**Kick-off: four-arm folding spraying drone**

Regional plant-protection services treat rice, terraced orchards and locust bands where tractors cannot go. They want an electric four-arm folding spraying drone. They buy by public tender and keep machines for eight years, so their own field staff must be able to replace a blade, a spray head or an arm with ordinary hand keys.

It carries 30 litres (30 kg) of liquid, and careless filling must not overload it. It flies on the packs the services already own: lithium polymer, 14S, 51.8 V, 30 Ah, 10.2 kg, 146 x 320 mm in plan and 282 mm high. Each pack has a guide groove up each side and power blades pointing down from a head that overhangs its rear face by 27 mm. With a full load it must stay up for six minutes and land with a fifth of the charge left.

Spray output is 10 l/min in total, and the pilot must be able to change the drop size in flight. Tank and battery are exchanged at the field's edge without tools and without undoing a hose.

Two people lift it, so it may weigh 40 kg at most with battery and no liquid. It takes off from a 3 x 3 m mat, propellers included. Folded, it travels in a space 1.2 m long, 1.2 m wide and 0.8 m high. The motors must not start unless every arm is locked open.

It lives in sun, dust and drifting chemicals, and is rinsed with a hose after each day's work.

We plan 1,000 a year. The tender price leaves us a factory cost of 5,000 euros without the battery. Processes and suppliers are open.

## Design

**Holding up 30 litres for six minutes**

I take 36 kg for the aircraft with its battery, so 66 kg at take-off. That is 647 N, or 162 N a rotor. Allowing a fifth in reserve, the pack gives 24 Ah, and six minutes therefore allows 240 A.

A 1,092 mm propeller sweeps 0.94 m². I estimate 190 A to hover on four of these and 20 A for spraying, about 11 kW in all. That gives 24 Ah / 210 A = 6.9 minutes. With 914 mm propellers the hover current rises by the ratio of diameters to 227 A, and the time drops to 5.8 minutes. Larger ones would save current, but above about 1,250 mm the front and rear rotors would overlap unless the arms grew too.

Two rotors on each arm, one above the other, would survive a failed motor. They add no swept area, though, and need four more motors and controllers, which the cost aim won't bear. I use one rotor per arm, so a dead motor brings the aircraft down. Whether the buyer will take that risk is still to be asked. A fall of 66 kg could kill, so the flight controller must be set to keep it inside a boundary cleared of people, at no more than 7 m/s and 10 m over the ground, and to stop all motors if it tips past 60°. Falling 10 m takes 1.4 s. In that time 7 m/s carries it 10 m, and three rotors at hover thrust, pushing sideways all the while, 7.5 m more. So on level ground a strip 20 m wide outside the boundary is cleared too. Terraces drop away: where the ground falls by one in two, the fall grows to 30 m and 2.5 s, and the same sum gives 40 m, so downhill the strip is 45 m wide. On anything steeper the whole slope below is cleared. Two changes asked for further down, to the tank and to the arms' leads, aren't in the model that follows, and both hold up its release. Neighbouring rotors turn opposite ways, so there are blades of both hands.

The front rotors carry slightly more, 169 N, and need 7.4 N m at 2,900 rpm. At the 40 kg limit this becomes 7.4 x 70/66 = 7.8 N m. I choose a direct-drive outrunner rated at 8.4 N m, with 15 N m at peak. That leaves under a tenth over an estimated torque, so the windings' heat is to be measured in a hover at 70 kg. At 4,000 rpm a rotor gives 320 N for 14 N m, so the four lift almost twice the take-off weight. That 320 N is the load case for everything outboard of the frame. The lower of the motor's two 6002 bearings takes it as thrust.

At 4,000 rpm each 174 g blade pulls on its bolt with about 7.5 kN. Laid-up carbon would take that, but 8,000 blades a year at our cost call for moulding. The blade is PA6-GF30, moulded round a 4 mm tang of 7075. Nylon fills eight 5 mm holes in the tang, and each plug shears on two faces: 7,500 / (16 x 19.6) = 24 MPa, if all share evenly. What wet, sun-warmed nylon bears over years of starts must be worked out, and blades spun to failure, before release. A 10 mm shoulder bolt, held by a plate above and below, lets the blade fold.

**Arms that must pass each other**

The arms measure 676 and 692 mm from hinge to rotor, beside a frame 530 mm long. On upright hinges, the front and rear arms would fold into the same place beside the rail. Folding them under the body would hit the skids. So I lean each hinge by 14°: the front arm rises as it folds back and the rear one sinks. Folded, the two lie parallel, one above the other, with their axes about 109 mm apart, which leaves 59 mm between the 50 mm tubes.

The lean has a price. Thrust now tries to fold the front arm with about 320 N x 0.676 m x 0.24 = 52 N m. The latch is a half-round cam that turns into a notch in the arm's claw. Its line of pressure passes 34 mm from the hinge, so it must hold 1.5 kN. That force runs through the cam's own axis and cannot turn it back. The cam draws the arm onto two stop screws, which are adjusted as parts wear. The lever must be lifted 1.8 mm before it will turn. Two proximity switches on each arm, one for the arm and one for the cam, sit in series, and the motors start only when all four arms report. A broken lead reads as open.

The arm tubes are carbon, 50 x 46 mm. A rear tube sees 320 N x 604 mm = 193 N m at the mouth of its root, or 56 MPa over 3,480 mm³. Aluminium of the same size would add about 1 kg over four arms. The roots are A356, cast in gravity dies: 2,000 of each a year suits that, and the alloy takes a T6 treatment. At the tip, two A380 die-cast halves clamp the tube. The upper one carries motor and speed controller, the lower one the nozzle. There are 4,000 of each a year, which repays a pressure die.

The frame is 6061 box tube, 25 x 60 x 2 mm, sawn and milled, so it needs no large tool. Extruded corner brackets slide into the tubes and carry the hinge forks. If the rear crossbeam took the whole 221 N m from an arm, it would see about 75 MPa at its weakest place, where the battery socket's window and a grommet hole meet.

**Tank, battery and spray**

Battery and tank sit one behind the other inside the frame. The battery rests in a moulded pan on two aluminium straps. The tank rests on the side rails between tapered guides, and a hand-turned hook behind each rail holds it down. Its shoulder reaches back over the battery with 2 mm to spare, so the battery needs no catches. The alternative is a tank that stops short of the battery, with separate catches; then the pack comes out alone. I prefer the larger shoulder and fewer parts, and pay for it in handling.

The tank is rotomoulded HDPE, which suits a hollow body at 1,000 a year. It holds more than 30 litres, so the filler's neck reaches down to the 30 litre level, and the air trapped above it then backs the liquid up in the neck, as a sign to stop. Two dry-break valves plug onto pumps that stand in a recess under the tank, so no hose is undone.

Pressure nozzles would tie drop size to flow. A spinning disc under each rotor sets it by speed instead. Bringing 2.5 l/min up to the rim of an 86 mm disc at 15,000 rpm takes 0.042 kg/s x 0.043² x 1,571 = 0.12 N m, and the nozzle motor is rated at 0.2. There are two bought pumps of 8 l/min, one for each side.

**Leads, assembly and service**

Motor leads, signal leads and hose run inside rails and arms, through a 21 mm sleeve in the middle of each hinge. Two loose turns in the tube give the 50 mm that folding draws out. The power board sits behind the rear crossbeam, close to the battery socket, and the low-voltage board sits in the nose. Both are still to be given a lacquer, and lie in nylon trays with splash walls and drains, under ASA covers that stand the sun.

The frame is bolted up first, with straps, pan and pumps. The landing gear and trays follow. Arms are built aside and pinned into their forks, then leads are connected and the covers closed. Battery and tank go in next, and the propellers last.

**Against the brief**

- 30 litres: missed for careless filling. The vent lets trapped air out above 10 mbar, which is about 100 mm of liquid standing in the neck, but the brim stands about 110 mm above the 30 litre level, so a full neck lets more in. The tank must shrink until 30 litres fill it to the brim, without the long neck but still reaching over the battery. Its top then comes down close to the grips, so these, the filler and the vent have to be laid out anew; overfilling is then to be tested.
- Packs already owned: pan, guides and socket are drawn round their 146 x 320 mm and 27 mm overhang. The fit is to be tried on used packs, and the services must confirm that these give 210 A, and 590 A at peak.
- Six minutes with a fifth left: 6.9 minutes by calculation, to be tested.
- 10 l/min: to be tested. The pumps are rated at 16 l/min together, before the losses in hoses and check valves. Drop size is to be tested too.
- 40 kg: 36 kg by estimate, to be weighed.
- 3 x 3 m mat: met, at 2.34 x 2.69 m over the propellers.
- Folded space: met, at about 1.0 x 1.0 x 0.7 m of the 1.2 x 1.2 x 0.8 m allowed, with the blades laid back along the arms.
- Start only when locked: the switches in series report it; the flight controller's refusal to start is to be tested.
- Exchange without tools or hoses: met, but the level switch must be unplugged each time, and the battery comes out only after the tank.
- Hand keys: met for blades, which are changed in pairs matched by weight, and for spray heads. Missed for an arm: the covers' screws need a cross-head screwdriver, and its leads and hose must be threaded through the frame. These must part in sealed plugs and a coupling outboard of the hinge, so that the covers stay shut; whether they fit, slide freely with the leads as the arm folds and carry the motor's peak current is still to be checked.
- Eight years' use: not shown. The crossbeam's 75 MPa leaves out the peaks at its holes. Fatigue of frame, roots and blades must be calculated for the flights that the services make in a year, a number we have yet to get from them.
- Sun, dust, chemicals and rinsing: to be tested. The motors' IPX6 covers water only, so their bearings need a dust test too.
- 5,000 euros: not costed; parts, tools and labour must be priced before release. Single rotors, moulded blades and a frame from stock tube serve it.

One more weak spot remains. Only the rear arms have clips, which hold 80 N against the 50 N that an arm's weight puts on them. The front arms lie on their stops by weight, so arms and blades must be strapped for the road. Tipped while being carried, the machine could swing a front arm at someone, so a strap is screwed to each side rail and closes round both arms and their blades before lifting. The way round them is about 0.9 m, and the strap is 1.2 m long. It is drawn out before the arms are folded. For flight it lies folded in a pouch on the rail, which its own buckle shuts, because a loose end could reach a propeller. All this depends on the crew, so closing the strap before lifting and the pouch before flight belong on their checklist. Whether it holds the blades without bending them is to be tested.

design.py (build123d, millimetres) builds the pieces and their assembly, and ends with product, the parts list, where each made piece names the folder of its shop programs. Its other words: bodies: what moves as one, the first standing still; joins: how the copies of a body hold; joints: a tree, each at 0 in the pose drawn; stops: copies that meet at the end of a range; springs: their two ends; cables: drawn only; order: each copy with the way it comes from, and how far; show: about six seconds of the product at work; limbs: a latch, tab or flap that bends as part of its piece; carries: the load of its use; yearly: how many are made in a year; spec: the ratings, loads, sizes and flows of such a product; drives: what moves each axis; tools: tool points with their payload; balances: it walks, flies, swims or balances. Part 1 of 5:

FILE: design.py
"""Four-arm folding spraying drone, 30 litre class. x forward, y to the left, z up."""
import functools
import math
from collections import namedtuple

from build123d import *


# ---- Frame
FRAME_Z = 452  # middle of the frame's tubes
BOX_W, BOX_H, BOX_WALL = 25, 60, 2  # aluminium box tube
FRAME_TOP, FRAME_BOTTOM = FRAME_Z + BOX_H / 2, FRAME_Z - BOX_H / 2
RAIL_Y, RAIL_END = 195, 205  # outer face and end of a side rail
BEAM_X, BEAM_END = 265, 135  # outer face and end of a crossbeam
TAB_L, TAB_T, TAB_PLAY = 46, 8, 0.1  # the corner bracket's tabs inside the tubes
TAB_SCREWS = [(back, z) for back in (9, 37) for z in (14, -14)]  # from a tube's end; they share up to 160 N m at 2 kN each
NUT_HOLE, NUT_HEAD, NUT_L = 6, (6.9, 0.5), 7.7  # M4 blind rivet nuts with reduced heads, sunk flush in the tubes' walls
RAIL_SLOT_X, RAIL_SLOT = 26, (14, 8)
HOSE_WINDOW_X, HOSE_WINDOW, HOSE_WINDOW_R = -84, (70, 36), 10  # in the rail's inner wall
GROMMET_Y, GROMMET_D, GROMMET_BORE, GROMMET_OD, GROMMET_LIP = (-66, 0, 66), 34, 28, 39, 2.2
SOCKET_WINDOW, SOCKET_SCREW_Y = (17, 64), 42  # in the crossbeam's top
BRACKET_H = BOX_H - 2 * BOX_WALL - 0.4  # a sliding fit in the tubes
SEAT, SEAT_ANGLE, SEAT_SPAN, SEAT_T = (250, 199), 50, (20, -36), 12  # the face that carries a fork
BRACKET_SCREWS = [(260, 143), (249, 192)]  # for the plate above and the leg socket below
PLATE_T, GUSSET = 2, (156, 99)  # where the front plates' slanted edge meets rail and crossbeam

# ---- Arm hinge
ROLL = 14  # the hinge leans, so that the front arms fold above the rear ones
FORK_H, FORK_GAP, FORK_BACK, FORK_R, FORK_ROOT = 62, 44, 8, 12, 1
FORK_FLANK = 126.5  # the cheeks' slanted edge, which stops the folded arm
PIN_X, PIN_Y = 21, 22  # hinge pin at +PIN_Y, latch pin at -PIN_Y
FORK_SCREWS = [(y, z) for y in (11, -23) for z in (14, -14)]
WAY_Y, WAY_D = -3, 23  # the cable way
SENSOR_D, SENSOR_PITCH, SENSOR_SLOT = 5, 0.5, (-9.5, 7.4)  # the slot in the claw: where it ends, and its height
SENSORS = {"Arm sensor": (7.7, -17.5, 5, 20), "Latch sensor": (15, -19, -5, 27)}  # face and length: one sees the butt, the other the cam once it is shut
BUTT_SCREWS, BUTT_HEAD, BUTT_L = [(-11, z) for z in (17, -17)], (8.5, 2.5), 5  # the open arm's stops, which set the preload and take up wear
WAY_BUSH = (21, 20)  # bore and length of the sleeve that lines the way and locates the fork
HINGE_D, HINGE_HEAD, PIN_PLAY = 10, (15, 2), 0.05
HINGE_WASHER = (6.4, 17, 3)  # thick, to span the bore's lead-in
BUSH_OD, BUSH_L, BUSH_FLANGE = 12, 12, (18, 1)
LEAD_IN = 0.7  # at the mouth of a bore or fork
LATCH_D, LATCH_HEAD, LATCH_SQUARE, LATCH_SQUARE_L, WAVE_GAP = 12, (22, 3), 8, 9, 4  # half-round cam
CAM_SPAN, CAM_EDGE, CAM_RUN_OUT = (-23, 22), 5.3, 3  # its length; a flat at each edge wedges the claw home over the last 0.9 mm
CAM_TURN, NOTCH_R, BUTT_PLAY = 140, 7, 0.3  # where the cam bears in its notch, 3.5 from the lip: 1.5 kN there draw the butt onto its screws and take up the hinge's play
NOTCH_RELIEF = (2 * NOTCH_R + 0.6, 2.5)  # diameter and depth at each end of the notch, which keep the cam off the claw's edges
LATCH_LIFT, TOOTH = 1.8, (1.6, 3, 6.3)  # safety catch: a tooth on the lever drops behind the stop pin; the lever slides on the cam's square and is lifted to free it
LEVER_HUB, LEVER_PLAY, LATCH_WASHER = 13.5, 0.2, (4.3, 18, 1)  # the catch's spring lies round the hub, under a washer that ends the lift
LEVER_L, LEVER_W, LEVER_H, LEVER_LIFT, LEVER_ANGLE = 44, 22, 12, 3.5, 135
STOP_R, STOP_D, STOP_L, STOP_DEEP = 9.5, 3, 10, 7  # spring pin that limits the lever
FOLDED = 180 - SEAT_ANGLE  # an arm lies along the rail at this angle to the seat
FRONT_OPEN, REAR_OPEN = 10, 7  # angle of an open arm to the seat
FRONT_L, REAR_L = 676, 692  # hinge pin to rotor

# ---- Arm root and tube
TUBE_D, TUBE_WALL, TUBE_START, TUBE_PAST = 50, 2, 20, 50
GLUE = 0.1  # play on a bonded diameter
TONGUE_H, KNUCKLE_R, CLAW_R = 41.8, 11, 43.8
ROOT_FACE, ROOT_HALF, ROOT_CORNER, SLEEVE_D = 12.5, 30, 9, 56
ROOT_WAY, ROOT_STOCK = (22, 32), 1.05  # the cable way
FRONT_BAND, FRONT_TAPER, FRONT_SLEEVE, REAR_SLEEVE = (22, 32), 96, 104, 88
BAND_POCKETS, BAND_POCKET = (-12, -4, 4, 12), (4.6, 5.6, 1.2)  # in each side of the front root's band
ROOT_PIN_X, ROOT_PIN_D, ROOT_PIN_L = 76, 5, 55
COLLAR_X, COLLAR_L, COLLAR_W, COLLAR_R, COLLAR_BORE = 20, 48, 64, 12, SLEEVE_D + 3 * GLUE
SIDE_GRID, TOP_GRID, GRID_SPAN, GRID_WEB, GRID_DEEP = (3, 5), (2, 3), (46, 40), 2.4, 2

# ---- Arm tip, about the point where rotor axis and tube axis cross
SADDLE_D, SADDLE_X, SADDLE_GAP, DECK_Z = 57, (-140, 40), 0.5, 30
BAND_X, BAND_L, BAND_W, PAD_D, PLINTH_W = -123, 32, 61, 62, 40
LUGS = [(x, y) for x in (0, BAND_X) for y in (33, -33)]
LUG_D, LUG_UP, LUG_DOWN = 10, 13, 9
BAND_DRAFT, KEY_X, KEY_Z = 5, -113.8, 9  # a screw in each side of the band reaches into the tube, and sets the rotor upright
MOTOR_SCREWS = [(x, y) for x in (17, -17) for y in (17, -17)]
ESC_SCREWS = [(BAND_X, 17), (BAND_X, -17)]
DECK_T, ESC_WAY_X, ESC_WAY_D, TUBE_HOLE_D = 4, -82, 24, 28
ESC_X, ESC_W, ESC_H, ESC_NOSE = (-178, -62), 50, 25, 22
CAP_LAP, CAP_L, CAP_TIP = 9, 36, 32
MOTOR_D, MOTOR_H, MOTOR_SLOTS = 120, 36, 24
STATOR_D, STATOR_H, STATOR_Z, TEETH, POLES = 111, 18, 9.5, 36, 42
SHAFT_D, BEARING_OD, BEARING_W, BEARING_Z = 15, 32, 9, (2.5, 13.5)  # 6002

# ---- Propeller
PROP_D, PIVOT_X, PIVOT_D = 1092, 35, 10
CLAMP_W, CLAMP_T, CLAMP_TOP, CLAMP_WAIST = 32, 12, 5, 3
PILOT_D, PILOT_L = 10, 4  # the motor's spigot, which centres the clamp
PILLAR_X = (12, 19)
CLAMP_SCREWS = [(x, y) for x in (7, -7) for y in (10, -10)]
SHOULDER_L, SHOULDER_THREAD, SHOULDER_HEAD = 20, 9, (16, 3.5)  # the blade bolt is drawn tight on its shoulder; its tip stays 1 clear of the bell
EYE_R, EYE_T, SHIM_D, SHIM_T, BLADE_SWING = 15, 10, 26, 1, 93.5
BLADE_SPRING = (20, 1)  # disc spring under each blade: diameter and height as fitted
CLAMP_GAP = BLADE_SPRING[1] + EYE_T + 2 * SHIM_T
# distance from the pivot, leading edge, trailing edge, thickness, pitch angle; the blade keeps its thickness past mid-span, so that it doesn't twist and flutter
BLADE_ROWS = [(12, 14.8, -14.8, 9.4, 0), (24, 15, -15, 9, 0), (50, 18, -23, 7.2, 0), (63, 20.5, -32, 5.9, 3.5), (76, 23, -41, 5.5, 7), (100, 26, -49, 5.6, 15), (140, 26, -47, 5.6, 13.5),
              (295, 24, -36, 5.5, 8), (440, 21, -25, 4.6, 5.5), (500, 19, -20, 3.2, 5)]
FOIL_TAPER = (0.6, 1.35)  # a section's gain in thickness at the nose, and its loss over the chord: its mass lies forward
FOIL_LEAST = 1.5  # the taper ends at this thickness, so that the trailing edge fills
# The blade is moulded round a metal tang, which carries its pull to the bolt.
TANG_T, TANG_R, TANG_TIP = 4, 13, (50, 10)  # its tip: place and radius
TANG_KEY, TANG_KEYS = 5, [(x, y) for x in (19, 29, 39, 49) for y in (4.5, -4.5)]  # holes that the nylon fills
EYE_BUSH_D, EYE_WINDOW = 12, 14  # the mould grips the tang in the windows
BLADE_ANGLES = (-38.5, 47, 43, -39)  # to x: front left, front right, rear left, rear right
# Neighbouring rotors have blades of opposite hand, so that their torques cancel; one hand all round would not fly

# ---- Nozzle
FOOT_D, FOOT_Z, FOOT_ROOM, FOOT_FLOOR = 43, -46, 34, 3
STALK_SCREWS = [(x, y) for x in (16.5, -16.5) for y in (16.5, -16.5)]
STALK_D, STALK_BORE, STALK_FLANGE, CONE_Z, RING_Z = 22, 17, (54, 4), -148, -168
BARREL_D, BARREL_WALL, BARREL_LAP, BARREL_FLOOR, RING_CORD, RING_GAP = 40, 2, 11, -208, 3, 2.6
FLARE_D, SHROUD_D, SHROUD_Z = 64, 80, -213
DISC_D, DISC_Z, DISC_RIBS = 86, -222, 24
SPINNER_D, SPINNER_L, SPINNER_SHAFT, SPINNER_SCREW_Y = 32, 36, 5, 10
FEED_X, FEED_D, FEED_BORE, DRAIN_X = -10, 4.6, 3.4, 16  # the liquid cools the motor on its way to the disc; the barrel drains itself
VALVE_X, VALVE_D, LEAD_X, LEAD_D = -4.2, 8, 5, 8  # the hose and the lead's plug pass these holes

# ---- Landing gear
LEG_D, LEG_WALL, LEG_BEND, LEG_TOP = 25, 2, 45, (260, 165)
LEG_LEAN, LEG_RAKE, LEG_SHORT = 9.5, 11.5, 11  # outward, fore and aft; the tube ends below the frame
ARCH_FOOT, ARCH_TOP, ARCH_H = 204, 126, 93
SOCKET_D, SOCKET_L, SOCKET_T, SOCKET_BOLT, FIN_T, BOLT_HOLE = 33, 56, 4.5, 38, 3, 4.3
SOCKET_FINS = ((-90, 18), (90, 22), (-142, 24), (48, 22))  # angle round the leg, reach
SOCKET_FLANGE = [(248, 136), (271, 136), (281, 156), (277, 175), (249, 198), (240, 196), (234, 168)]
BAR_Z, BAR_D, BAR_WALL, BAR_SHORT = 150, 18, 1.5, 17
TEE_L, TEE_WALL, TEE_BRANCH, TEE_GAP, TEE_EAR, TEE_SCREW, TEE_SEAT = 58, 3.5, 50, 0.4, (12, 4.5), (24.5, 18.5), 16.5
RADAR, RADAR_X, RADAR_CLAMP_Y, RADAR_CLAMP_W, RADAR_SCREW_X = (66, 74, 18), 24, 38, 12, 19
RADAR_Z = -13  # its back, below the crossbar's axis

# ---- Arm clips and battery
CLIP_X, CLIP_W, CLIP_BASE, CLIP_WALL, CLIP_SCREW_X, CLIP_SEAT = 116, 28, (54, 56), 3.5, 20, (50, -77.3)
CLIP_R, CLIP_MOUTH, CLIP_DRAFT, CLIP_HORN = 28.6, -9, 0.6, [(4, 27), (17, -10), (30, -33), (44, -44.3)]
JAW_T, JAW_WRAP, JAW_FLARE = 6, 43, (9, 40)  # the jaw tapers from this thickness, reaches so far past the tube's middle, then flares: it holds 80 N, 1 g on the arm being 50
BATTERY_X, BATTERY_Y, BATTERY_Z, BATTERY_CORNER = (-237, -91), 160, (232, 468), (32, 12)
HEAD_X, HEAD_Y, HEAD_Z = -191, 134, (480, 505)
STRAP_X, STRAP_W, STRAP_T, STRAP_Y, STRAP_JOG, STRAP_FOOT = -143, 36, 3, 166.5, (412, 388), 118
STRAP_SCREW_Z, PAN_SCREW_Y = 20, (128, 146)
LASH_X, LASH_BASE, LASH_POUCH = 42, (50, 56, 3), (36, 52, 17)  # the strap for the folded arms: place of its screws on the rail, its base, and the pouch that holds it in flight
PAN_T, PAN_RIB, PAN_H = 2.5, 4, 13
PAN_Z = BATTERY_Z[0] - PAN_T - PAN_RIB
SHELF_X, SHELF_Y, DRAIN_D = -9, 73.5, 6  # the pan's tongue, which carries the pumps
KEEL_X, KEEL_Y, KEEL_T, KEEL_H, KEEL_NOSE, KEEL_ROOT = (-195, -90), 112, 2, 20, (-50, 6), 0.8  # ribs under the pan, which lead the docks' thrust from the pumps to the straps
GUIDE, GUIDE_TAPER, GUIDE_SCREW_Z = (26, 56, 14.5), (5, 18), 20  # keys on the rails, which lead battery and tank to their places
GUIDE_PLAY, GROOVE_FLARE, BLADE_FUNNEL = 0.5, (6, 24), 1.5  # the battery's groove for a key lies behind the strap
HOOK_AT, HOOK_T, HOOK_R, HOOK_EYE, HOOK_REACH, HOOK_TAIL = (70, 432), 3, 14, 9, 28, (50, 10, -25)  # a hook behind each rail holds the tank down; its tail: length, width, angle
HOOK_PIVOT, HOOK_SPRING, STUD, STUD_FLANGE = 6, (12, 1), (14, 14), (30, 2.5)  # the hook's shoulder screw and wave spring, and the stud that it turns over

# ---- Tank
TANK_WALL, TANK_R, TANK_RIDGE, TANK_VALLEY, TANK_DRAFT = 3.5, 9, 6, 2.5, 1.2
SHOULDER_PLAN = [(222, 0), (222, 116), (127, 196), (-120, 196), (-187, 125), (-187, 0)]
SHOULDER_EDGE, SHOULDER_SLOPE, CROWN_Z, CROWN_R = 566, 38, 611, 1500
BELLY_PLAN = [(236, 0), (236, 97), (154, 166), (-35, 166), (-75, 118), (-75, 0)]
TANK_BOTTOM, BELLY_EDGE = 165, (228, 205, 192, 192, 186)  # where each side turns in
GRIP_X, GRIP_Y, GRIP_Z = (-56, 82), 177, 520
PANEL_X, PANEL_Y, PANEL_Z = (-8, 128), 155, 476  # shallow recess in each side of the belly, whose ends bear on two guides
PUMP_ROOM = (12, 78, 352)  # recess under the tank: front, half width, roof
FILLER_AT, FILLER_TILT, FILLER_BOSS, FILLER_THREAD = (50, 129, 634), 19, 125, 110
VENT_AT, OUTLETS, NECK_THREAD, NECK_PITCH = (-8, -39, 611), [(58, 96), (58, -96)], 60, 2
OPENING = {NECK_THREAD: 50, FILLER_THREAD: 104}  # under each neck
NECK_H, NECK_FLANGE, NECK_WALL, NECK_GROOVE, SEAL_T = 17, (1.5, 2), 2.5, 4, 2
LID_WALL, LID_RIBS, VENT_H = 2.5, (16, 24), 29
SKIRT_D, SKIRT_L = 84, 130  # the filler's neck reaches down to the level of 30 litres, and the air that it then traps lets no more in
VENT_HOLE, VENT_BORE = 7, 4.5  # the vent valve's duckbill lets air in, 5 mbar at 10 l/min, and no liquid out
VENT_UMBRELLA, BLEED_X, BLEED_D = 16, 6, 1.5  # its umbrella lets warm air out of a bleed hole, before that drives liquid up to the filler's brim
LEVEL_AT, LEVEL_D, LEVEL_L, LEVEL_HOLE, LEVEL_LIP = (30, 322), 10, 24, 14, 1.5
PUMP_AT, PUMP_SCREW_Y, PUMP_HEAD, PUMP_H = (-33, 35.5), 28.5, 62, 75
METER_AT, METER_STEM, METER_TAIL_Y = (-33, 0, 83), 12, 6.5  # in the pump's push-in outlet
DOCK_D, DOCK_H, DOCK_NOSE, DOCK_TAIL, DOCK_SCREW_Y, SOCKET_H = 14, 16, 17, 34, 17, 32  # the tank's dry-break valves plug into sockets on the pumps
TAIL_D, TAIL_BORE, TAIL_L, TAIL_LAP, COCK_TAIL = 10, 7, 11, 9, (22, 11)  # hose tails; the cock's: reach and height
SUCTION_D, SUCTION_BEND, CLIP_BAND = 14, 24, (5, 0.5)  # elbow hose and its clamps
COCK_THREAD, COCK_PITCH = 13.16, 1.337  # G1/4
COCK_RING, COCK_GROOVE = (13, 1.5), (8.4, 1.2)  # O-ring under its shoulder, squeezed by a fifth

# ---- Covers and trays
COVER_WALL, COVER_R, COVER_DRAFT, COVER_Z = 2.5, 9, 1.5, 424
NOSE_PLAN = [(366, 0), (366, 154), (280, 187), (208, 187), (208, 0)]
NOSE_BACK = [(239, 0), (239, 105), (190, 146)]  # follows the tank
NOSE_TOP, NOSE_EDGE, NOSE_NOTCH = 538, 512, (299, 150, 497)
HUMP_PLAN, HUMP_TOP = [(381, 0), (381, 60), (200, 60), (200, 0)], 562
HUMP_SLOT, COVER_BLEND = (46, 7, 3), 3
AERIAL_AT, AERIAL_D, AERIAL_TOP = (262, 153), 34, 550
TAIL_PLAN = [(-266, 0), (-266, 138), (-283, 172), (-338, 178), (-350, 166), (-350, 0)]
TAIL_TOP, TAIL_MIDDLE, TAIL_STEP = 496, 483, 102
TRAY_T, TRAY_RIM = 2.5, 8  # trays and what they carry
TRAY_Z = COVER_Z + TRAY_T
TRAY_LUG_Y, TRAY_LUG_W, LUG_T, TRAY_SCREW_Z = 35, 22, 3.3, (440, 464)
END_LUG_Y, END_LUG_W = 112, 16  # screwed through the crossbeam into a bracket's tab
PILLAR_AT, PILLAR_D, ROOF_BOSS = (-308, 139), 16, (6.4, 12)  # a screw from below draws each end of the rear cover down
FRONT_TRAY_PLAN = [(378.1, 0), (378.1, 53), (362.5, 53), (362.5, 150), (303, 173), (303, 150), (283, 131), (BEAM_X, 131), (BEAM_X, 0)]
REAR_TRAY_PLAN = [(-BEAM_X, 0), (-BEAM_X, 131), (-283, 131), (-300, 150), (-300, 169), (-335, 173), (-347.4, 160.6), (-347.4, 0)]
COVER_SCREW_Z, TAIL_SCREW_Y, POST_X, POST_D, POST_WELL = 429.5, 132, 298, 10, (17, 5)
POST_L = HUMP_TOP - POST_WELL[1] - COVER_WALL - TRAY_Z
BOARD_Z, BOARD_T, BOARD_HOLE = 436, 2, 3.2
POWER_BOARD_X, POWER_BOARD, POWER_BOARD_SCREWS = -315, (52, 220), [(x, y) for x in (21, -21) for y in (105, -105)]
MOTOR_PLUG, MOTOR_PLUG_X, MOTOR_PLUG_Y = (14, 24, 17), 0, (52, 80)  # front and rear motor, on each side of the board
TERMINAL, TERMINAL_X, TERMINAL_Y = (16, 16, 18), 2, 10.5
MOTOR_LEGS, MOTOR_LEG_D = [(0, -5.5), (0, 5.5)], 4.5
TERMINAL_LEGS, TERMINAL_LEG_D = [(3.4 * (i - 1.5), 3.4 * (j - 1.5)) for i in range(4) for j in range(4)], 1.7
SUPPLY_PLUG, PLUG_PITCH, PLUG_ROW_X = (9, 17, 14), 22, -19  # on the power board, all at the battery's voltage
SIGNAL_PLUG, CONTROL_PLUG, CONTROL_AT = (6, 12.5, 10), (9, 24, 10), (20, 28)  # on the hub, none over 12 V; neither kind fits the other
HUB_AT, HUB_BOARD, HUB_SCREWS = (330, -92), (58, 102), [(x, y) for x in (24.5, -24.5) for y in (46.5, -46.5)]
HUB_COLUMNS, HUB_PITCH, RADAR_LEAD_AT, TRAY_DRAIN = (-19, 1), 11, (281, -90), (280, 3)
LEAD_GROMMET, SPLASH_T, SPLASH_TOP = (15, 17.5, 2), 3.4, {1: 500, -1: 488}  # a plug passes the grommet's hole; a wall in each tray's corners keeps spray out
COVER_SEAL, RADIO_AT, RADIO = (3.5, 7), (305, 38), (60, 12, 2)  # foam between crossbeam and rear cover; the radio's two aerials, under the hump

# ---- Cables and hoses
CORE_D, BATTERY_LEAD_D, SIGNAL_D, THIN_D, HOSE_D = 6, 9, 4, 2.5, 8
TIE_W, TIE_ROOM, LEG_TIES, BAR_TIE = 2.5, 0.2, (95, 195), -110  # they hold each radar's lead

# ---- Camera
CAMERA_AT, CAMERA_W, CAMERA_X, CAMERA_Z = (328, 0, 358), 112, (-30, 30), (-72, 28)
YOKE_T, YOKE_R, YOKE_SHIM, YOKE_SCREW, YOKE_X, YOKE_FLOOR = 4.5, 15, 1, (-8, 41), (-44, 22), 38
LAMP_X, LAMP_W, LAMP_D, LAMP_Z, LEAD_HOLE = (18, 46), 108, 10, 44, (-30, 28, LEAD_GROMMET[0])

PITCH = {3: 0.5, 4: 0.7, 5: 0.8, 6: 1, 8: 1.25, COCK_THREAD: COCK_PITCH}
UP, DOWN = (Align.CENTER, Align.CENTER, Align.MIN), (Align.CENTER, Align.CENTER, Align.MAX)
X, Y, Z = Vector(1, 0, 0), Vector(0, 1, 0), Vector(0, 0, 1)
FLIP = Rot(180, 0, 0)
once = functools.cache

# thread: its length in a tapped hole; sink: a countersink's diameter; fit: reamed; flat: with a flat floor
Hole = namedtuple("Hole", "at along d depth thread sink fit flat", defaults=(0, 0, False, False))


def sin(degrees):
    return math.sin(math.radians(degrees))


def cos(degrees):
    return math.cos(math.radians(degrees))


def tan(degrees):
    return math.tan(math.radians(degrees))


def facing(at, way):
    """The place at a point whose z axis points that way."""
    return Plane(origin=at, z_dir=way).location


def both_sides(half):
    """A closed outline from its left half, which starts and ends on y = 0."""
    return half[1:-1] + [(x, -y) for x, y in half[-2:0:-1]]


def shape(points, radius=0, plane=Plane.XY):
    """A sketch through these corners, rounded by the radius."""
    area = sum(a[0] * b[1] - a[1] * b[0] for a, b in zip(points, [*points[1:], points[0]]))
    with BuildSketch(plane) as sketch:
        Polygon(*(points if area > 0 else points[::-1]), align=None)
        if radius:
            fillet(sketch.vertices(), radius)
    return sketch.sketch


def oblong(length, width, radius, at=(0, 0), plane=Plane.XY):
    with BuildSketch(plane) as sketch:
        with Locations(at):
            RectangleRounded(length, width, radius) if radius else Rectangle(length, width)
    return sketch.sketch


def spin(points, mode=Mode.ADD, at=Location()):
    """Feature: the profile of (radius, height) points, turned about z."""
    add(at * Solid.revolve(shape(points, plane=Plane.XZ).face(), 360, Axis.Z), mode=mode)


def peg(places, d, height, draft=0, mode=Mode.ADD):
    """Feature: round bosses or pockets that narrow by the draft; a negative height points down."""
    with Locations(*places):
        align, tip = (UP if height > 0 else DOWN), d / 2 - abs(height) * tan(draft)
        if draft:
            Cone(*((d / 2, tip) if height > 0 else (tip, d / 2)), abs(height), align=align, mode=mode)
        else:
            Cylinder(d / 2, abs(height), align=align, mode=mode)


def both_ways(sketch, height, draft):
    """Feature: a sketch at z = 0, extruded to both sides with draft."""
    half = extrude(sketch, height / 2, taper=draft, mode=Mode.PRIVATE)
    add([half, half.mirror(Plane.XY)])


def slab(x, y, z, mode=Mode.ADD):
    """Feature: a block between these limits."""
    with Locations(tuple(sum(span) / 2 for span in (x, y, z))):
        Box(*(abs(b - a) for a, b in (x, y, z)), mode=mode)


def drill(holes):
    """Feature: drilled, tapped and countersunk holes."""
    tools = []
    for hole in holes:
        r, core = hole.d / 2, (hole.d - PITCH[hole.d]) / 2 if hole.thread else hole.d / 2
        mouth = [(hole.sink / 2 + 1, -1), (r, hole.sink / 2 - r)] if hole.sink else [(r, -1 if hole.thread else 0)]
        step = [(r, hole.thread), (core, hole.thread)] if 0 < hole.thread < hole.depth else []
        profile = [(0, mouth[0][1]), *mouth, *step, (core if step else r, hole.depth), (0, hole.depth)]
        tools.append(facing(hole.at, hole.along) * Solid.revolve(shape(profile, plane=Plane.XZ).face(), 360, Axis.Z))
    add(tools, mode=Mode.SUBTRACT)


def lead_in(places, d):
    """Feature: chamfers at the mouths of bores; a place's z points out of the piece."""
    for place in places:
        spin([(0, 1), (d / 2 + LEAD_IN + 1, 1), (d / 2 - 1, -LEAD_IN - 1), (0, -LEAD_IN - 1)], Mode.SUBTRACT, place)


def both_faces(at, height):
    return [Pos(*at) * turn * Pos(0, 0, height / 2) for turn in (Rot(), FLIP)]


def drilled(blank, holes):
    with BuildPart() as part:
        add(blank)
        drill(holes)
    return part.part


def facets(plan, z, lean):
    """Planes through the sides of a half outline and of its mirror image, at a height; they lean in by an angle going up."""
    planes = []
    for k, (a, b) in enumerate(zip(plan, plan[1:])):
        height, angle = (v[k] if isinstance(v, tuple) else v for v in (z, lean))
        out = Vector(b[1] - a[1], a[0] - b[0]).normalized()
        for side in (1, -1)[:1 + (abs(out.Y) > 1e-6)] if angle is not None else ():
            planes.append(Plane((a[0], side * a[1], height), z_dir=(out.X * cos(angle), side * out.Y * cos(angle), sin(angle))))
    return planes


def level(z, way=1):
    return [Plane((0, 0, z), z_dir=(0, 0, way))]


def hewn(planes, radius, inset=0, crown=None):
    """The solid inside these planes (and under a crown), its edges rounded; inset moves its whole skin inward."""
    with BuildPart() as body:
        with Locations((0, 0, FRAME_Z)):
            Box(2 * FRAME_Z, 2 * FRAME_Z, 2 * FRAME_Z)
        for plane in planes:
            split(bisect_by=plane.offset(-radius), keep=Keep.BOTTOM)
        if crown:
            with Locations((0, 0, crown[0] - crown[1])):
                Sphere(crown[1] - radius, rotation=(90, 90, 0), mode=Mode.INTERSECT)
    return body.part.solid().offset_3d([], radius - inset, kind=Kind.ARC)


# ======== Frame

SEAT_PLACE = Pos(*SEAT) * Rot(0, 0, SEAT_ANGLE)


def on_seat(out, along):
    return tuple((SEAT_PLACE * Pos(out, along)).position)[:2]


def box_tube(length):
    """Feature: the frame's box tube along x, its outer wall toward +y."""
    Box(length, BOX_W, BOX_H)
    Box(length, BOX_W - 2 * BOX_WALL, BOX_H - 2 * BOX_WALL, mode=Mode.SUBTRACT)


def tab_holes(end):
    return [Hole((way * (end - back), BOX_W / 2, z), -Y, 6.4, BOX_WALL + 1) for way in (1, -1) for back, z in TAB_SCREWS]


def nut_seats(nuts):
    """The holes of rivet nuts, and the spot faces that take their heads."""
    return [hole for at, along in nuts for hole in (Hole(at, along, NUT_HOLE, BOX_WALL + 1), Hole(at, along, NUT_HEAD[0] + 0.3, NUT_HEAD[1], flat=True))]


CLIP_SCREWS = [(x, z) for x in (CLIP_SCREW_X, -CLIP_SCREW_X) for z in (STRAP_SCREW_Z, -STRAP_SCREW_Z)]
GUIDES = {"Battery guide": [STRAP_X], "Tank guide": [PANEL_X[0] + GUIDE[0] / 2, PANEL_X[1] - GUIDE[0] / 2]}
RAIL_NUTS = [*[((CLIP_X + x, BOX_W / 2, z), -Y) for x, z in CLIP_SCREWS],
             *[((x, BOX_W / 2, z), -Y) for x in (STRAP_X, LASH_X) for z in (STRAP_SCREW_Z, -STRAP_SCREW_Z)],
             *[((x, -BOX_W / 2, z), Y) for xs in GUIDES.values() for x in xs for z in (GUIDE_SCREW_Z, -GUIDE_SCREW_Z)]]
HOOK_NUTS = [((HOOK_AT[0], -BOX_W / 2, way * (HOOK_AT[1] - FRAME_Z)), Y) for way in (1, -1)]  # the left rail takes the first, the right one the second
TRAY_NUTS = [((x, BOX_W / 2, z - FRAME_Z), -Y) for x in (TRAY_LUG_Y, -TRAY_LUG_Y) for z in TRAY_SCREW_Z]
BEAM_NUTS = [*TRAY_NUTS, *[((x, 0, BOX_H / 2), -Z) for x in (SOCKET_SCREW_Y, -SOCKET_SCREW_Y)]]
RAIL_HOLES = [*tab_holes(RAIL_END), *nut_seats(RAIL_NUTS + HOOK_NUTS)]
BEAM_HOLES = [*tab_holes(BEAM_END), *nut_seats(BEAM_NUTS), *[Hole((x, BOX_W / 2, 0), -Y, 4.5, BOX_WALL + 1) for x in (END_LUG_Y, -END_LUG_Y)]]
OUTER_WALL, INNER_WALL = Plane.XZ.offset(-BOX_W / 2), Plane.XZ.offset(BOX_W / 2)


def make_side_rail():
    with BuildPart() as rail:
        box_tube(2 * RAIL_END)
        for x in (RAIL_SLOT_X, -RAIL_SLOT_X):
            extrude(oblong(*RAIL_SLOT, 3.5, (x, 0), OUTER_WALL), BOX_WALL, mode=Mode.SUBTRACT)
        extrude(oblong(*HOSE_WINDOW, HOSE_WINDOW_R, (HOSE_WINDOW_X, 0), INNER_WALL), -BOX_WALL, mode=Mode.SUBTRACT)
        drill(RAIL_HOLES)
    return rail.part


def make_crossbeam():
    with BuildPart() as beam:
        box_tube(2 * BEAM_END)
        drill(BEAM_HOLES + [Hole((x, BOX_W / 2, 0), -Y, GROMMET_D, BOX_WALL) for x in GROMMET_Y])
        extrude(oblong(*SOCKET_WINDOW[::-1], 4, plane=Plane.XY.offset(BOX_H / 2)), -BOX_WALL, mode=Mode.SUBTRACT)
    return beam.part


TAB_Y, TAB_X = RAIL_Y - BOX_WALL - TAB_PLAY, BEAM_X - BOX_WALL - TAB_PLAY
BRACKET_OUTSIDE = [(RAIL_END, RAIL_Y), *(on_seat(0, along) for along in SEAT_SPAN), (BEAM_X, BEAM_END + SEAT_T), (BEAM_X, BEAM_END)]
BRACKET_SECTION = [(RAIL_END - TAB_L, TAB_Y - 1), (RAIL_END - TAB_L + 1, TAB_Y), (RAIL_END, TAB_Y), *BRACKET_OUTSIDE, (TAB_X, BEAM_END), (TAB_X, BEAM_END - TAB_L + 1),
                   (TAB_X - 1, BEAM_END - TAB_L), (TAB_X - TAB_T, BEAM_END - TAB_L), (TAB_X - TAB_T, BEAM_END + SEAT_T + 4), on_seat(-SEAT_T, -27), on_seat(-SEAT_T, 14),
                   (RAIL_END + 4, TAB_Y - TAB_T), (RAIL_END - TAB_L, TAB_Y - TAB_T)]
TAB_TIPS = [Pos(RAIL_END - TAB_L, TAB_Y - TAB_T / 2) * Rot(0, 0, 180), Pos(TAB_X - TAB_T / 2, BEAM_END - TAB_L) * Rot(0, 0, -90)]  # x points out of each tab's end


def bracket_holes(hand):
    """hand: 1 on the left side, -1 on the right."""
    def in_seat(y, z):
        return tuple((SEAT_PLACE * Rot(hand * ROLL, 0, 0) * Pos(0, y, z)).position)

    inward = Vector(-cos(SEAT_ANGLE), -sin(SEAT_ANGLE))
    return [*[Hole((RAIL_END - back, TAB_Y, z), -Y, 6, TAB_T + 3, TAB_T + 3) for back, z in TAB_SCREWS],
            *[Hole((TAB_X, BEAM_END - back, z), -X, 6, TAB_T + 3, TAB_T + 3) for back, z in TAB_SCREWS],
            Hole((TAB_X, END_LUG_Y, 0), -X, 4, TAB_T + 3, TAB_T + 2),
            *[Hole(in_seat(y, z), inward, 6, SEAT_T + 3.5, SEAT_T + 2) for y, z in FORK_SCREWS],
            Hole(in_seat(WAY_Y, 0), inward, WAY_D, SEAT_T + 1), *[Hole(in_seat(y, z), inward, SENSOR_D + 0.5, SEAT_T + 1) for _, y, z, _ in SENSORS.values()],
            *[Hole((x, y, way * BRACKET_H / 2), -way * Z, 5, 13, 11) for x, y in BRACKET_SCREWS for way in (1, -1)]]


def make_corner_bracket(hand=1):
    with BuildPart() as bracket:
        extrude(shape(BRACKET_SECTION), BRACKET_H / 2, both=True)
        for tip, way in [(tip, way) for tip in TAB_TIPS for way in (1, -1)]:
            bevel = [(-LEAD_IN - 1, way * (BRACKET_H / 2 + 1)), (1, way * (BRACKET_H / 2 - LEAD_IN - 1)), (1, way * (BRACKET_H / 2 + 1))]
            extrude(tip * shape(bevel, plane=Plane.XZ), TAB_T, both=True, mode=Mode.SUBTRACT)
        drill(bracket_holes(hand))
    return bracket.part


PLATE_OUTLINE = [(RAIL_END + 0.3, RAIL_Y), *(on_seat(-0.3, along) for along in SEAT_SPAN), BRACKET_OUTSIDE[3], (BEAM_X, BEAM_END + 0.3), (BEAM_X - BOX_W, BEAM_END + 0.3), (RAIL_END + 0.3, RAIL_Y - BOX_W)]

GUSSET_OUTLINE = [*PLATE_OUTLINE[:5], (BEAM_X - BOX_W - 0.3, BEAM_END + 0.3), (BEAM_X - BOX_W - 0.3, GUSSET[1]), (GUSSET[0], RAIL_Y - BOX_W - 0.3), (RAIL_END + 0.3, RAIL_Y - BOX_W - 0.3)]


def make_corner_plate(outline=PLATE_OUTLINE):
    with BuildPart() as plate:
        extrude(shape(outline, 1), PLATE_T / 2, both=True)
        peg([(x, y, -PLATE_T / 2) for x, y in BRACKET_SCREWS], 5.5, PLATE_T, mode=Mode.SUBTRACT)
    return plate.part


# ======== Arm hinge. x leaves the seat, y points to the side that the arm folds to

FORK_HEEL = PIN_Y + (FORK_R + PIN_X * cos(FORK_FLANK)) / sin(FORK_FLANK)
STOP_AT = (PIN_X + STOP_R * cos(LEVER_ANGLE + 90), -PIN_Y + STOP_R * sin(LEVER_ANGLE + 90))
PIN_BORES = [Hole((PIN_X, PIN_Y, FORK_H / 2), -Z, HINGE_D, FORK_H, fit=True), Hole((PIN_X, -PIN_Y, FORK_H / 2), -Z, LATCH_D, FORK_H, fit=True)]
BUTT_WELL = (BUTT_HEAD[0] + 0.5, BUTT_HEAD[1] + 0.2)
FORK_HOLES = [*PIN_BORES, *[Hole((*STOP_AT, way * FORK_H / 2), -way * Z, STOP_D, (FORK_H - FORK_GAP) / 2) for way in (1, -1)],
              *[Hole((FORK_BACK, y, z), -X, 6.6, FORK_BACK, sink=13.5) for y, z in FORK_SCREWS], Hole((FORK_BACK, WAY_Y, 0), -X, WAY_D, FORK_BACK),
              *[Hole((FORK_BACK, y, z), -X, SENSOR_D, FORK_BACK, FORK_BACK) for _, y, z, _ in SENSORS.values()],
              *[hole for y, z in BUTT_SCREWS for hole in (Hole((FORK_BACK, y, z), -X, 5, FORK_BACK, FORK_BACK), Hole((FORK_BACK + FORK_ROOT, y, z), -X, BUTT_WELL[0], BUTT_WELL[1] + FORK_ROOT))]]


def fork_outline():
    with BuildSketch() as outline:
        with BuildLine():
            touch = (PIN_X + FORK_R * cos(FORK_FLANK), PIN_Y + FORK_R * sin(FORK_FLANK))
            Polyline(touch, (0, FORK_HEEL), (0, -PIN_Y - FORK_R), (PIN_X, -PIN_Y - FORK_R))
            CenterArc((PIN_X, -PIN_Y), FORK_R, -90, 90)
            Line((PIN_X + FORK_R, -PIN_Y), (PIN_X + FORK_R, PIN_Y))
            CenterArc((PIN_X, PIN_Y), FORK_R, 0, FORK_FLANK)
        make_face()
    return outline.sketch


def make_hinge_fork():
    with BuildPart() as fork:
        extrude(fork_outline(), FORK_H / 2, both=True)
        extrude(oblong(FORK_H, FORK_GAP, FORK_ROOT, (FORK_BACK + FORK_H / 2, 0), Plane.XZ), FORK_H, both=True, mode=Mode.SUBTRACT)
        mouth = [(PIN_X + FORK_R - LEAD_IN - 1, FORK_GAP / 2 - 1), (PIN_X + FORK_R + 1, FORK_GAP / 2 + LEAD_IN + 1)]
        extrude(shape(mouth + [(x, -z) for x, z in mouth[::-1]], plane=Plane.XZ), FORK_H, both=True, mode=Mode.SUBTRACT)
        drill(FORK_HOLES)
        for bore in PIN_BORES:
            lead_in(both_faces(bore.at[:2], FORK_H), bore.d)
    return fork.part


HINGE_HOLE = Hole((0, 0, -FORK_H + 0.2), Z, 6, 16, 13)


def make_hinge_pin():
    r, head, tip = (HINGE_D - PIN_PLAY) / 2, HINGE_HEAD[0] / 2, HINGE_HOLE.at[2]
    with BuildPart() as pin:
        spin([(0, tip), (r - 0.5, tip), (r, tip + 0.5), (r, 0), (head, 0), (head, HINGE_HEAD[1]), (0, HINGE_HEAD[1])])
        drill([HINGE_HOLE])
    return pin.part


LATCH_TOP, LATCH_NECK, SPRING_SEAT = FORK_H / 2 + LATCH_SQUARE_L, -FORK_H / 2, LATCH_SQUARE_L - WAVE_GAP
LATCH_HOLE = Hole((0, 0, LATCH_TOP), -Z, 4, 13, 10.5)


def cam_flat(way):
    """What the mill takes off one edge of the cam."""
    return oblong(LATCH_D, CAM_SPAN[1] - CAM_SPAN[0] + 2, CAM_RUN_OUT, (way * (CAM_EDGE + LATCH_D / 2), sum(CAM_SPAN) / 2), Plane.XZ.offset(-CAM_RUN_OUT))


def make_latch_pin():
    """Its round half faces +y when the arm is locked."""
    r, head, end = (LATCH_D - PIN_PLAY) / 2, LATCH_HEAD[0] / 2, LATCH_NECK - LATCH_HEAD[1]
    with BuildPart() as pin:
        spin([(0, end), (head, end), (head, LATCH_NECK), (r, LATCH_NECK), (r, LATCH_TOP - 0.3), (r - 0.3, LATCH_TOP), (0, LATCH_TOP)])
        slab((-r, r), (-r, 0), CAM_SPAN, Mode.SUBTRACT)
        for way in (1, -1):
            extrude(cam_flat(way), r + CAM_RUN_OUT, mode=Mode.SUBTRACT)
        with BuildSketch(Plane.XY.offset(LATCH_TOP)):
            Circle(LATCH_D)
            Rectangle(LATCH_SQUARE, LATCH_SQUARE, rotation=LEVER_ANGLE, mode=Mode.SUBTRACT)
        extrude(amount=-LATCH_SQUARE_L - 0.2, mode=Mode.SUBTRACT)
        drill([LATCH_HOLE])
    return pin.part


def make_latch_lever():
    with BuildPart() as lever:
        peg([(0, 0, LEVER_LIFT)], 2 * FORK_R, LEVER_H - LEVER_LIFT, 1.5)
        blade = [(3, LEVER_W / 2), (LEVER_L, LEVER_W / 2 - 3), (LEVER_L, 3 - LEVER_W / 2), (3, -LEVER_W / 2)]
        extrude(shape(blade, 4, Plane.XY.offset(LEVER_LIFT)), LEVER_H - LEVER_LIFT, taper=1.5)
        hollow = both_sides([(0, 0), (FORK_R + 0.6, 2.5), (FORK_R - 2.8, LEVER_W / 2 - 2.7), (LEVER_L - 2.5, LEVER_W / 2 - 5.3), (0, 0)])
        extrude(shape(hollow, 0.8, Plane.XY.offset(LEVER_LIFT)), LEVER_H - LEVER_LIFT - 2.5, taper=1.5, mode=Mode.SUBTRACT)
        with BuildSketch(Plane.XY.offset(LEVER_LIFT)):  # the foot, whose two shoulders meet the dowel
            Circle(FORK_R)
            with Locations((STOP_D / 2 - FORK_R, 0)):
                Rectangle(2 * FORK_R, 2 * FORK_R, mode=Mode.SUBTRACT)
            Circle(STOP_R - STOP_D / 2 - 0.3)
        extrude(amount=-LEVER_LIFT, taper=0.6)
        with BuildPart():  # a tooth at each end of its swing, square toward the pin and ramped behind
            tip, crest, foot = TOOTH
            extrude(shape([(-STOP_D / 2 - 0.2, LEVER_LIFT), (-STOP_D / 2 - 0.25, tip), (-crest, tip), (-foot, LEVER_LIFT)], plane=Plane.XZ), FORK_R, both=True)
            peg([(0, 0, LEVER_LIFT)], 2 * FORK_R - 0.4, -LEVER_LIFT, 1.5, Mode.INTERSECT)
        with BuildSketch():  # cored out
            SlotArc(Edge.make_circle(FORK_R - 3.6, start_angle=-56, end_angle=56), 2.8)
        extrude(amount=SPRING_SEAT - 2, taper=1.5, mode=Mode.SUBTRACT)
        peg([(0, 0, LEVER_H)], LATCH_WASHER[1] + 1, SPRING_SEAT - LEVER_H, 1.5, Mode.SUBTRACT)
        peg([(0, 0, SPRING_SEAT)], LEVER_HUB, WAVE_GAP - LATCH_LIFT, 1.5)
        extrude(oblong(LATCH_SQUARE + LEVER_PLAY, LATCH_SQUARE + LEVER_PLAY, 0), LEVER_H, taper=-0.5, mode=Mode.SUBTRACT)
    return lever.part


# ======== Arm. The root's origin lies on the tube's axis, beside the hinge pin

def root_section(x, half, corner):
    """A square with cut corners, its sides drafted from the middle."""
    side = half - (half - corner) * tan(1.5)
    quarter = [(side, half - corner), (half - corner, half)]
    right = [(half, 0), *quarter, *[(-y, z) for y, z in quarter[::-1]]]
    with BuildSketch(Plane.YZ.offset(x)) as section:
        Polygon(*right, *[(-y, -z) for y, z in right], align=None)
        fillet([v for v in section.vertices() if abs(v.Y) > 0.1], 5)
    return section.sketch


NOTCH_OFF = (LATCH_D - PIN_PLAY) / 2 - NOTCH_R
NOTCH_AT = (NOTCH_OFF * cos(CAM_TURN), NOTCH_OFF * sin(CAM_TURN) - 2 * PIN_Y)  # from the hinge


def notch_ends(opening):
    """Where the notch's axis leaves the tongue's faces."""
    return both_faces((Pos(0, PIN_Y) * Rot(0, 0, -opening) * Pos(*NOTCH_AT)).position, TONGUE_H)


def claw_cut(opening):
    """What the mill takes off the tongue: the butt, the claw's flank and the latch's notch."""
    with BuildSketch(Plane((0, PIN_Y, 0), x_dir=(cos(opening), -sin(opening), 0))) as cut:
        Rectangle(3 * FORK_R, 2 * CLAW_R, align=(Align.MAX, Align.MAX))
        with BuildSketch(mode=Mode.SUBTRACT):
            Circle(CLAW_R)
            with Locations((FORK_BACK - PIN_X + BUTT_PLAY, 0)):
                Rectangle(2 * CLAW_R, 2 * CLAW_R, align=(Align.MAX, Align.CENTER), mode=Mode.SUBTRACT)
        with Locations((NOTCH_AT[0], NOTCH_AT[1] - NOTCH_R)):
            SlotCenterToCenter(2 * NOTCH_R, 2 * NOTCH_R, rotation=90)
    return cut.sketch


def wedge(x, way):
    """What gives a face at x, which looks that way, its draft from the middle."""
    edge = x - way * 40 * tan(0.8)
    return shape([(x + way * 12, 40), (edge, 40), (x, 0), (edge, -40), (x + way * 12, -40)], plane=Plane.XZ)

@once
def root_blank(front):
    """As cast, with stock in the tube's seat, on the tongue's faces and on the claw."""
    opening, end = (FRONT_OPEN, FRONT_SLEEVE) if front else (REAR_OPEN, REAR_SLEEVE)
    hinge = Pos(0, PIN_Y) * Rot(0, 0, -opening)
    butt, flank = FORK_BACK - PIN_X - 1.5, -CLAW_R - 1.5
    claw = [tuple((hinge * Pos(p)).position)[:2] for p in ((-KNUCKLE_R + 1, -3), (butt, -PIN_Y + 4), (butt, flank + 2), (0, flank))]
    with BuildPart() as root:
        both_ways(shape([(0, PIN_Y + 4), *claw, (ROOT_FACE + 3, claw[-1][1]), (ROOT_FACE + 3, PIN_Y + 4)]), TONGUE_H + 2 * ROOT_STOCK, 1)
        for way in (1, -1):
            peg([(0, PIN_Y, 0)], 2 * KNUCKLE_R, way * (TONGUE_H / 2 + ROOT_STOCK), 1)
        with BuildPart():
            if front:
                loft([root_section(x, ROOT_HALF, ROOT_CORNER) for x in (ROOT_FACE, FRONT_BAND[1] + 4)] + [root_section(FRONT_TAPER, SLEEVE_D / 2 - 0.8, SLEEVE_D / 2 - 5.5)], ruled=True)
                loft([root_section(FRONT_BAND[0], ROOT_HALF - 0.5, ROOT_CORNER), *(root_section(x, ROOT_HALF + 1.5, ROOT_CORNER) for x in (FRONT_BAND[0] + 2, FRONT_BAND[1] - 2)),
                      root_section(FRONT_BAND[1], ROOT_HALF - 0.5, ROOT_CORNER)], ruled=True)
                for way, z in [(way, z) for way in (1, -1) for z in BAND_POCKETS]:
                    floor = Plane((sum(FRONT_BAND) / 2, way * (ROOT_HALF + 1.2 - BAND_POCKET[2]), z), x_dir=X, z_dir=way * Y)
                    extrude(oblong(*BAND_POCKET[:2], 1, plane=floor), 2, taper=-8, mode=Mode.SUBTRACT)
            else:
                extrude(root_section(ROOT_FACE, ROOT_HALF, ROOT_CORNER), COLLAR_X - ROOT_FACE)
                extrude(wedge(COLLAR_X, 1), 40, both=True, mode=Mode.SUBTRACT)
            peg([facing((ROOT_FACE, 0, 0), X)], SLEEVE_D, end - ROOT_FACE)
            extrude(wedge(ROOT_FACE, -1), 40, both=True, mode=Mode.SUBTRACT)
        peg([facing((end, 0, 0), -X)], TUBE_D + GLUE - 2 * ROOT_STOCK, end - TUBE_START, 0.55, Mode.SUBTRACT)
        peg([facing((end, 0, 0), -X)], TUBE_D + GLUE + 2 * LEAD_IN, 4, 25, Mode.SUBTRACT)
        extrude(oblong(*ROOT_WAY, 6, plane=Plane.YZ.offset(-TUBE_START - 2)), 2 * TUBE_START + 3, taper=0.6, mode=Mode.SUBTRACT)
        extrude(oblong(ROOT_WAY[0], SENSOR_SLOT[1], 0, (-ROOT_WAY[0] + 3, SENSORS["Latch sensor"][2]), Plane.YZ.offset(SENSOR_SLOT[0])), -PIN_X, taper=-1, mode=Mode.SUBTRACT)
    return root.part


ROOT_HOLES = [Hole((0, PIN_Y, TONGUE_H / 2), -Z, BUSH_OD, TONGUE_H, fit=True), Hole((ROOT_PIN_X, 0, SLEEVE_D / 2 + 0.5), -Z, ROOT_PIN_D, SLEEVE_D + 1)]


def make_arm_root(front=True):
    opening = FRONT_OPEN if front else REAR_OPEN
    with BuildPart() as root:
        add(root_blank(front))
        extrude(claw_cut(opening), FORK_H, both=True, mode=Mode.SUBTRACT)
        for way in (1, -1):
            slab((-2 * PIN_X, ROOT_FACE), (-2 * PIN_Y, 2 * PIN_Y), (way * TONGUE_H / 2, way * FORK_H), Mode.SUBTRACT)
        peg(notch_ends(opening), NOTCH_RELIEF[0], -NOTCH_RELIEF[1], mode=Mode.SUBTRACT)
        drill([*ROOT_HOLES, Hole((TUBE_START, 0, 0), X, TUBE_D + GLUE, FRONT_SLEEVE)])
        lead_in(both_faces((0, PIN_Y), TONGUE_H), BUSH_OD)
    return root.part


def collar_pockets(grid):
    pitch = [span / count for span, count in zip(GRID_SPAN, grid)]
    with BuildSketch() as pockets:
        with GridLocations(*pitch, *grid):
            RectangleRounded(pitch[0] - GRID_WEB, pitch[1] - GRID_WEB, 1.8)
    return pockets.sketch


def make_root_collar():
    with BuildPart() as collar:
        with BuildSketch(Plane.YZ):
            RectangleRounded(COLLAR_W, COLLAR_W, COLLAR_R)
            Circle(COLLAR_BORE / 2, mode=Mode.SUBTRACT)
        extrude(amount=COLLAR_L / 2, both=True)
        for way, grid in ((Y, SIDE_GRID), (-Y, SIDE_GRID), (Z, TOP_GRID), (-Z, TOP_GRID)):
            extrude(Plane(way * COLLAR_W / 2, x_dir=X, z_dir=way) * collar_pockets(grid), -GRID_DEEP, mode=Mode.SUBTRACT)
    return collar.part


KEY_HOLES = [Hole((KEY_X, way * (BAND_W / 2 - (KEY_Z - SADDLE_GAP) * tan(BAND_DRAFT)), KEY_Z), Vector(0, -way * cos(BAND_DRAFT), -sin(BAND_DRAFT)), 4, 9, 8) for way in (1, -1)]


def make_arm_tube(length=FRONT_L, roll=ROLL):
    """z is the rotor's axis. The root lies rolled to it, one way on the left and the other on the right, so there are holes for its pin both ways."""
    r, end = TUBE_D / 2, length + TUBE_PAST
    with BuildPart() as tube:
        spin([(r - 0.5, TUBE_START), (r, TUBE_START + 0.5), (r, end - 0.5), (r - 0.5, end), (r - TUBE_WALL, end), (r - TUBE_WALL, TUBE_START)], at=Rot(0, 90, 0))
        ways = [Z.rotate(Axis.X, turn) for turn in (roll, -roll)]
        drill([Hole(X * ROOT_PIN_X - way * TUBE_D, way, ROOT_PIN_D, 2 * TUBE_D) for way in ways])
        drill([Hole((length + ESC_WAY_X, 0, 0), Z, TUBE_HOLE_D, TUBE_D), Hole((length, 0, 0), -Z, TUBE_HOLE_D, TUBE_D)])
        drill([Hole(Vector(hole.at) + X * length, hole.along, hole.d + 0.1, hole.depth + TUBE_WALL + 1) for hole in KEY_HOLES])
    return tube.part


def half_shell(lug):
    """Feature: half of the clamp on the tube's end, above its joint face, with screw lugs."""
    face = Plane.XY.offset(SADDLE_GAP)
    peg([facing((SADDLE_X[0], 0, 0), X)], SADDLE_D, SADDLE_X[1] - SADDLE_X[0])
    extrude(oblong(SADDLE_X[1] - SADDLE_X[0], 2 * SADDLE_D, 0, (sum(SADDLE_X) / 2, 0), face), SADDLE_D, taper=1.5, mode=Mode.INTERSECT)
    for x, y in LUGS:
        extrude(oblong(LUG_D, LUG_D + 8, LUG_D / 2 - 0.1, (x, y - math.copysign(4, y)), face), lug - SADDLE_GAP, taper=1.5)


def tube_seat():
    peg([facing((SADDLE_X[0] - 1, 0, 0), X)], TUBE_D, SADDLE_X[1] - SADDLE_X[0] + 2, mode=Mode.SUBTRACT)


@once
def motor_saddle_blank():
    face, rise = Plane.XY.offset(SADDLE_GAP), DECK_Z - SADDLE_GAP
    with BuildPart() as saddle:
        half_shell(LUG_UP)
        peg([(0, 0, SADDLE_GAP)], PAD_D, rise, 1.5)
        extrude(oblong(BAND_L, BAND_W, 4, (BAND_X, 0), face), rise, taper=BAND_DRAFT)
        extrude(oblong(-BAND_X, PLINTH_W, 0, (BAND_X / 2, 0), face), rise, taper=1.5)
        tube_seat()
        peg([(x, y, 5) for x, y in MOTOR_SCREWS + ESC_SCREWS], 9.4, DECK_Z - DECK_T - 5, 2, Mode.SUBTRACT)
        for way in (1, -1):  # cored out beside the tube
            extrude(oblong(16, 8, 3, (0, way * 22), face), rise - DECK_T, taper=2, mode=Mode.SUBTRACT)
            extrude(oblong(BAND_L - 8, 9, 3, (BAND_X, way * 20.3), face), rise - DECK_T, taper=2, mode=Mode.SUBTRACT)
        peg([(ESC_WAY_X, 0, DECK_Z)], ESC_WAY_D, -12, 3, Mode.SUBTRACT)
    return saddle.part


MOTOR_SADDLE_HOLES = [*[Hole((x, y, DECK_Z), -Z, 4.5, DECK_T + 1) for x, y in MOTOR_SCREWS + ESC_SCREWS], *[Hole((x, y, SADDLE_GAP), Z, 4, LUG_UP + 2, LUG_UP + 1) for x, y in LUGS], *KEY_HOLES]


def make_motor_saddle():
    return drilled(motor_saddle_blank(), MOTOR_SADDLE_HOLES)


@once
def nozzle_saddle_blank():
    """Built with its foot upward."""
    with BuildPart() as saddle:
        half_shell(LUG_DOWN)
        spin([(0, 0), (SADDLE_D / 2 + 1.5, 0), (SADDLE_D / 2 + 1.5, BAND_L - 2), (0, BAND_L - 2)], at=facing((BAND_X + 1 - BAND_L / 2, 0, 0), X))
        split(bisect_by=Plane.XY.offset(SADDLE_GAP))
        peg([(0, 0, SADDLE_GAP)], FOOT_D + 1.5, -FOOT_Z - SADDLE_GAP, 1.5)
        peg([(*p, SADDLE_GAP) for p in STALK_SCREWS], 9.4, -FOOT_Z - SADDLE_GAP, 1.5)
        tube_seat()
        peg([(0, 0, 0)], FOOT_ROOM + 2, -FOOT_Z - FOOT_FLOOR, 2, Mode.SUBTRACT)
    return saddle.part


NOZZLE_SADDLE_HOLES = [*[Hole((x, y, LUG_DOWN), -Z, 4.5, LUG_DOWN) for x, y in LUGS], *[Hole((x, y, -FOOT_Z), -Z, 3, 16.5, 14.5) for x, y in STALK_SCREWS],
                       Hole((VALVE_X, 0, -FOOT_Z), -Z, VALVE_D, FOOT_FLOOR + 1), Hole((LEAD_X, 0, -FOOT_Z), -Z, LEAD_D, FOOT_FLOOR + 1)]


def make_nozzle_saddle():
    return drilled(nozzle_saddle_blank(), NOZZLE_SADDLE_HOLES)


def make_end_cap():
    """z = 0 rests on the tube's end."""
    r, tip, wall = (TUBE_D + GLUE) / 2, CAP_TIP / 2, COVER_WALL
    with BuildPart() as cap:
        spin([(r + 0.1, -CAP_LAP), (SADDLE_D / 2, -CAP_LAP), (SADDLE_D / 2 - 0.5, 0), (r - 2, CAP_L / 3), (tip, CAP_L - CAP_LAP), (tip - 3, CAP_L - CAP_LAP), (tip - 4, CAP_L - CAP_LAP - 1.5), (0, CAP_L - CAP_LAP - 1.5),
              (0, CAP_L - CAP_LAP - 1.5 - wall), (tip - 0.5, CAP_L - CAP_LAP - 1.5 - wall), (r - 2 - wall, CAP_L / 3 - 1), (r - 1, 0), (r, 0)])
    return cap.part


# ======== Propeller

CLAMP_H, BLADE_Z = CLAMP_T + CLAMP_GAP, CLAMP_GAP - SHIM_T - EYE_T / 2
PIVOT_SINK = SHOULDER_L - CLAMP_TOP - CLAMP_GAP


def make_blade_clamp():
    with BuildPart() as clamp:
        with BuildSketch():
            SlotCenterToCenter(2 * PIVOT_X, CLAMP_W)
        extrude(amount=CLAMP_T)
        for way in (1, -1):
            slab([way * x for x in PILLAR_X], (-CLAMP_W / 2, CLAMP_W / 2), (CLAMP_T, CLAMP_H))
        drill([Hole((0, 0, CLAMP_T), -Z, PILOT_D, CLAMP_T), *(Hole((x, y, CLAMP_T), -Z, 4.5, CLAMP_T) for x, y in CLAMP_SCREWS)])
        drill([hole for x in (PIVOT_X, -PIVOT_X) for hole in (Hole((x, 0, CLAMP_T), -Z, 8, CLAMP_T, CLAMP_T), Hole((x, 0, CLAMP_T), -Z, PIVOT_D, PIVOT_SINK))])
        lead_in([FLIP], PILOT_D)
    return clamp.part


CLAMP_PLATE_HOLES = [Hole((x, 0, CLAMP_TOP), -Z, PIVOT_D, CLAMP_TOP + 1, fit=True) for x in (PIVOT_X, -PIVOT_X)]


def clamp_plate_outline():
    with BuildSketch() as outline:
        SlotCenterToCenter(2 * PIVOT_X, CLAMP_W)
        with Locations((0, CLAMP_W / 2 + 8 - CLAMP_WAIST), (0, CLAMP_WAIST - 8 - CLAMP_W / 2)):
            SlotCenterToCenter(PILLAR_X[0] + 2, 16, mode=Mode.SUBTRACT)
    return outline.sketch


def make_clamp_plate():
    with BuildPart() as plate:
        extrude(clamp_plate_outline(), CLAMP_TOP)
        drill(CLAMP_PLATE_HOLES)
    return plate.part


def blade_row(x):
    """Leading edge, trailing edge, thickness and pitch between the rows; the tip's corners are rounded."""
    a, b = next(((a, b) for a, b in zip(BLADE_ROWS, BLADE_ROWS[1:]) if x <= b[0]), BLADE_ROWS[-2:])
    lead, trail, thick, pitch = (u + (v - u) * (x - a[0]) / (b[0] - a[0]) for u, v in zip(a[1:], b[1:]))
    past, tip = max(x - BLADE_ROWS[-1][0], 0), BLADE_TIP - BLADE_ROWS[-1][0] + 0.5
    narrow = tip - math.sqrt(tip * tip - past * past)
    return lead - narrow, trail + narrow, thick, pitch


BLADE_TIP = PROP_D / 2 - PIVOT_X
BLADE_STATIONS = [12, 18, 26, 38, 50, 63, 76, 88, 100, 118, 140, 175, 215, 255, 295, 340, 390, 440, 470, 490, 500, 505, 509, BLADE_TIP]


def aerofoil(x):
    """A cambered section with blunt edges, round in the neck; the leading edge lies toward +y."""
    lead, trail, thick, pitch = blade_row(x)
    foil = min(pitch / BLADE_ROWS[-1][-1], 1)

    def point(turn, side):
        back = (1 - cos(turn)) / 2
        tapered = max(thick * (1 + foil * (FOIL_TAPER[0] - FOIL_TAPER[1] * back)), FOIL_LEAST)
        y, half = lead + (trail - lead) * back, tapered / 2 * sin(turn) ** 0.8
        return Vector(x, y, y * tan(pitch) + foil * 0.1 * (lead - trail) * (back * (1 - back) - 0.23) + side * half)

    turns = (0.001, 16, 36, 62, 90, 118, 144, 164, 179.999)
    sides = [[point(turn, side if 0 < k < len(turns) - 1 else 0) for k, turn in enumerate(turns)] for side in (1, -1)]
    draft = -Y * thick / 20
    return Wire([Edge.make_spline(points, [draft + Z * way * 1.2, draft - Z * way * 0.6], parameters=[k / 2 for k in range(len(turns))], scale=False) for points, way in zip(sides, (thick / 2, -thick / 2))])


TANG_HOLE = Hole((0, 0, TANG_T / 2), -Z, EYE_BUSH_D, TANG_T + 1, fit=True)
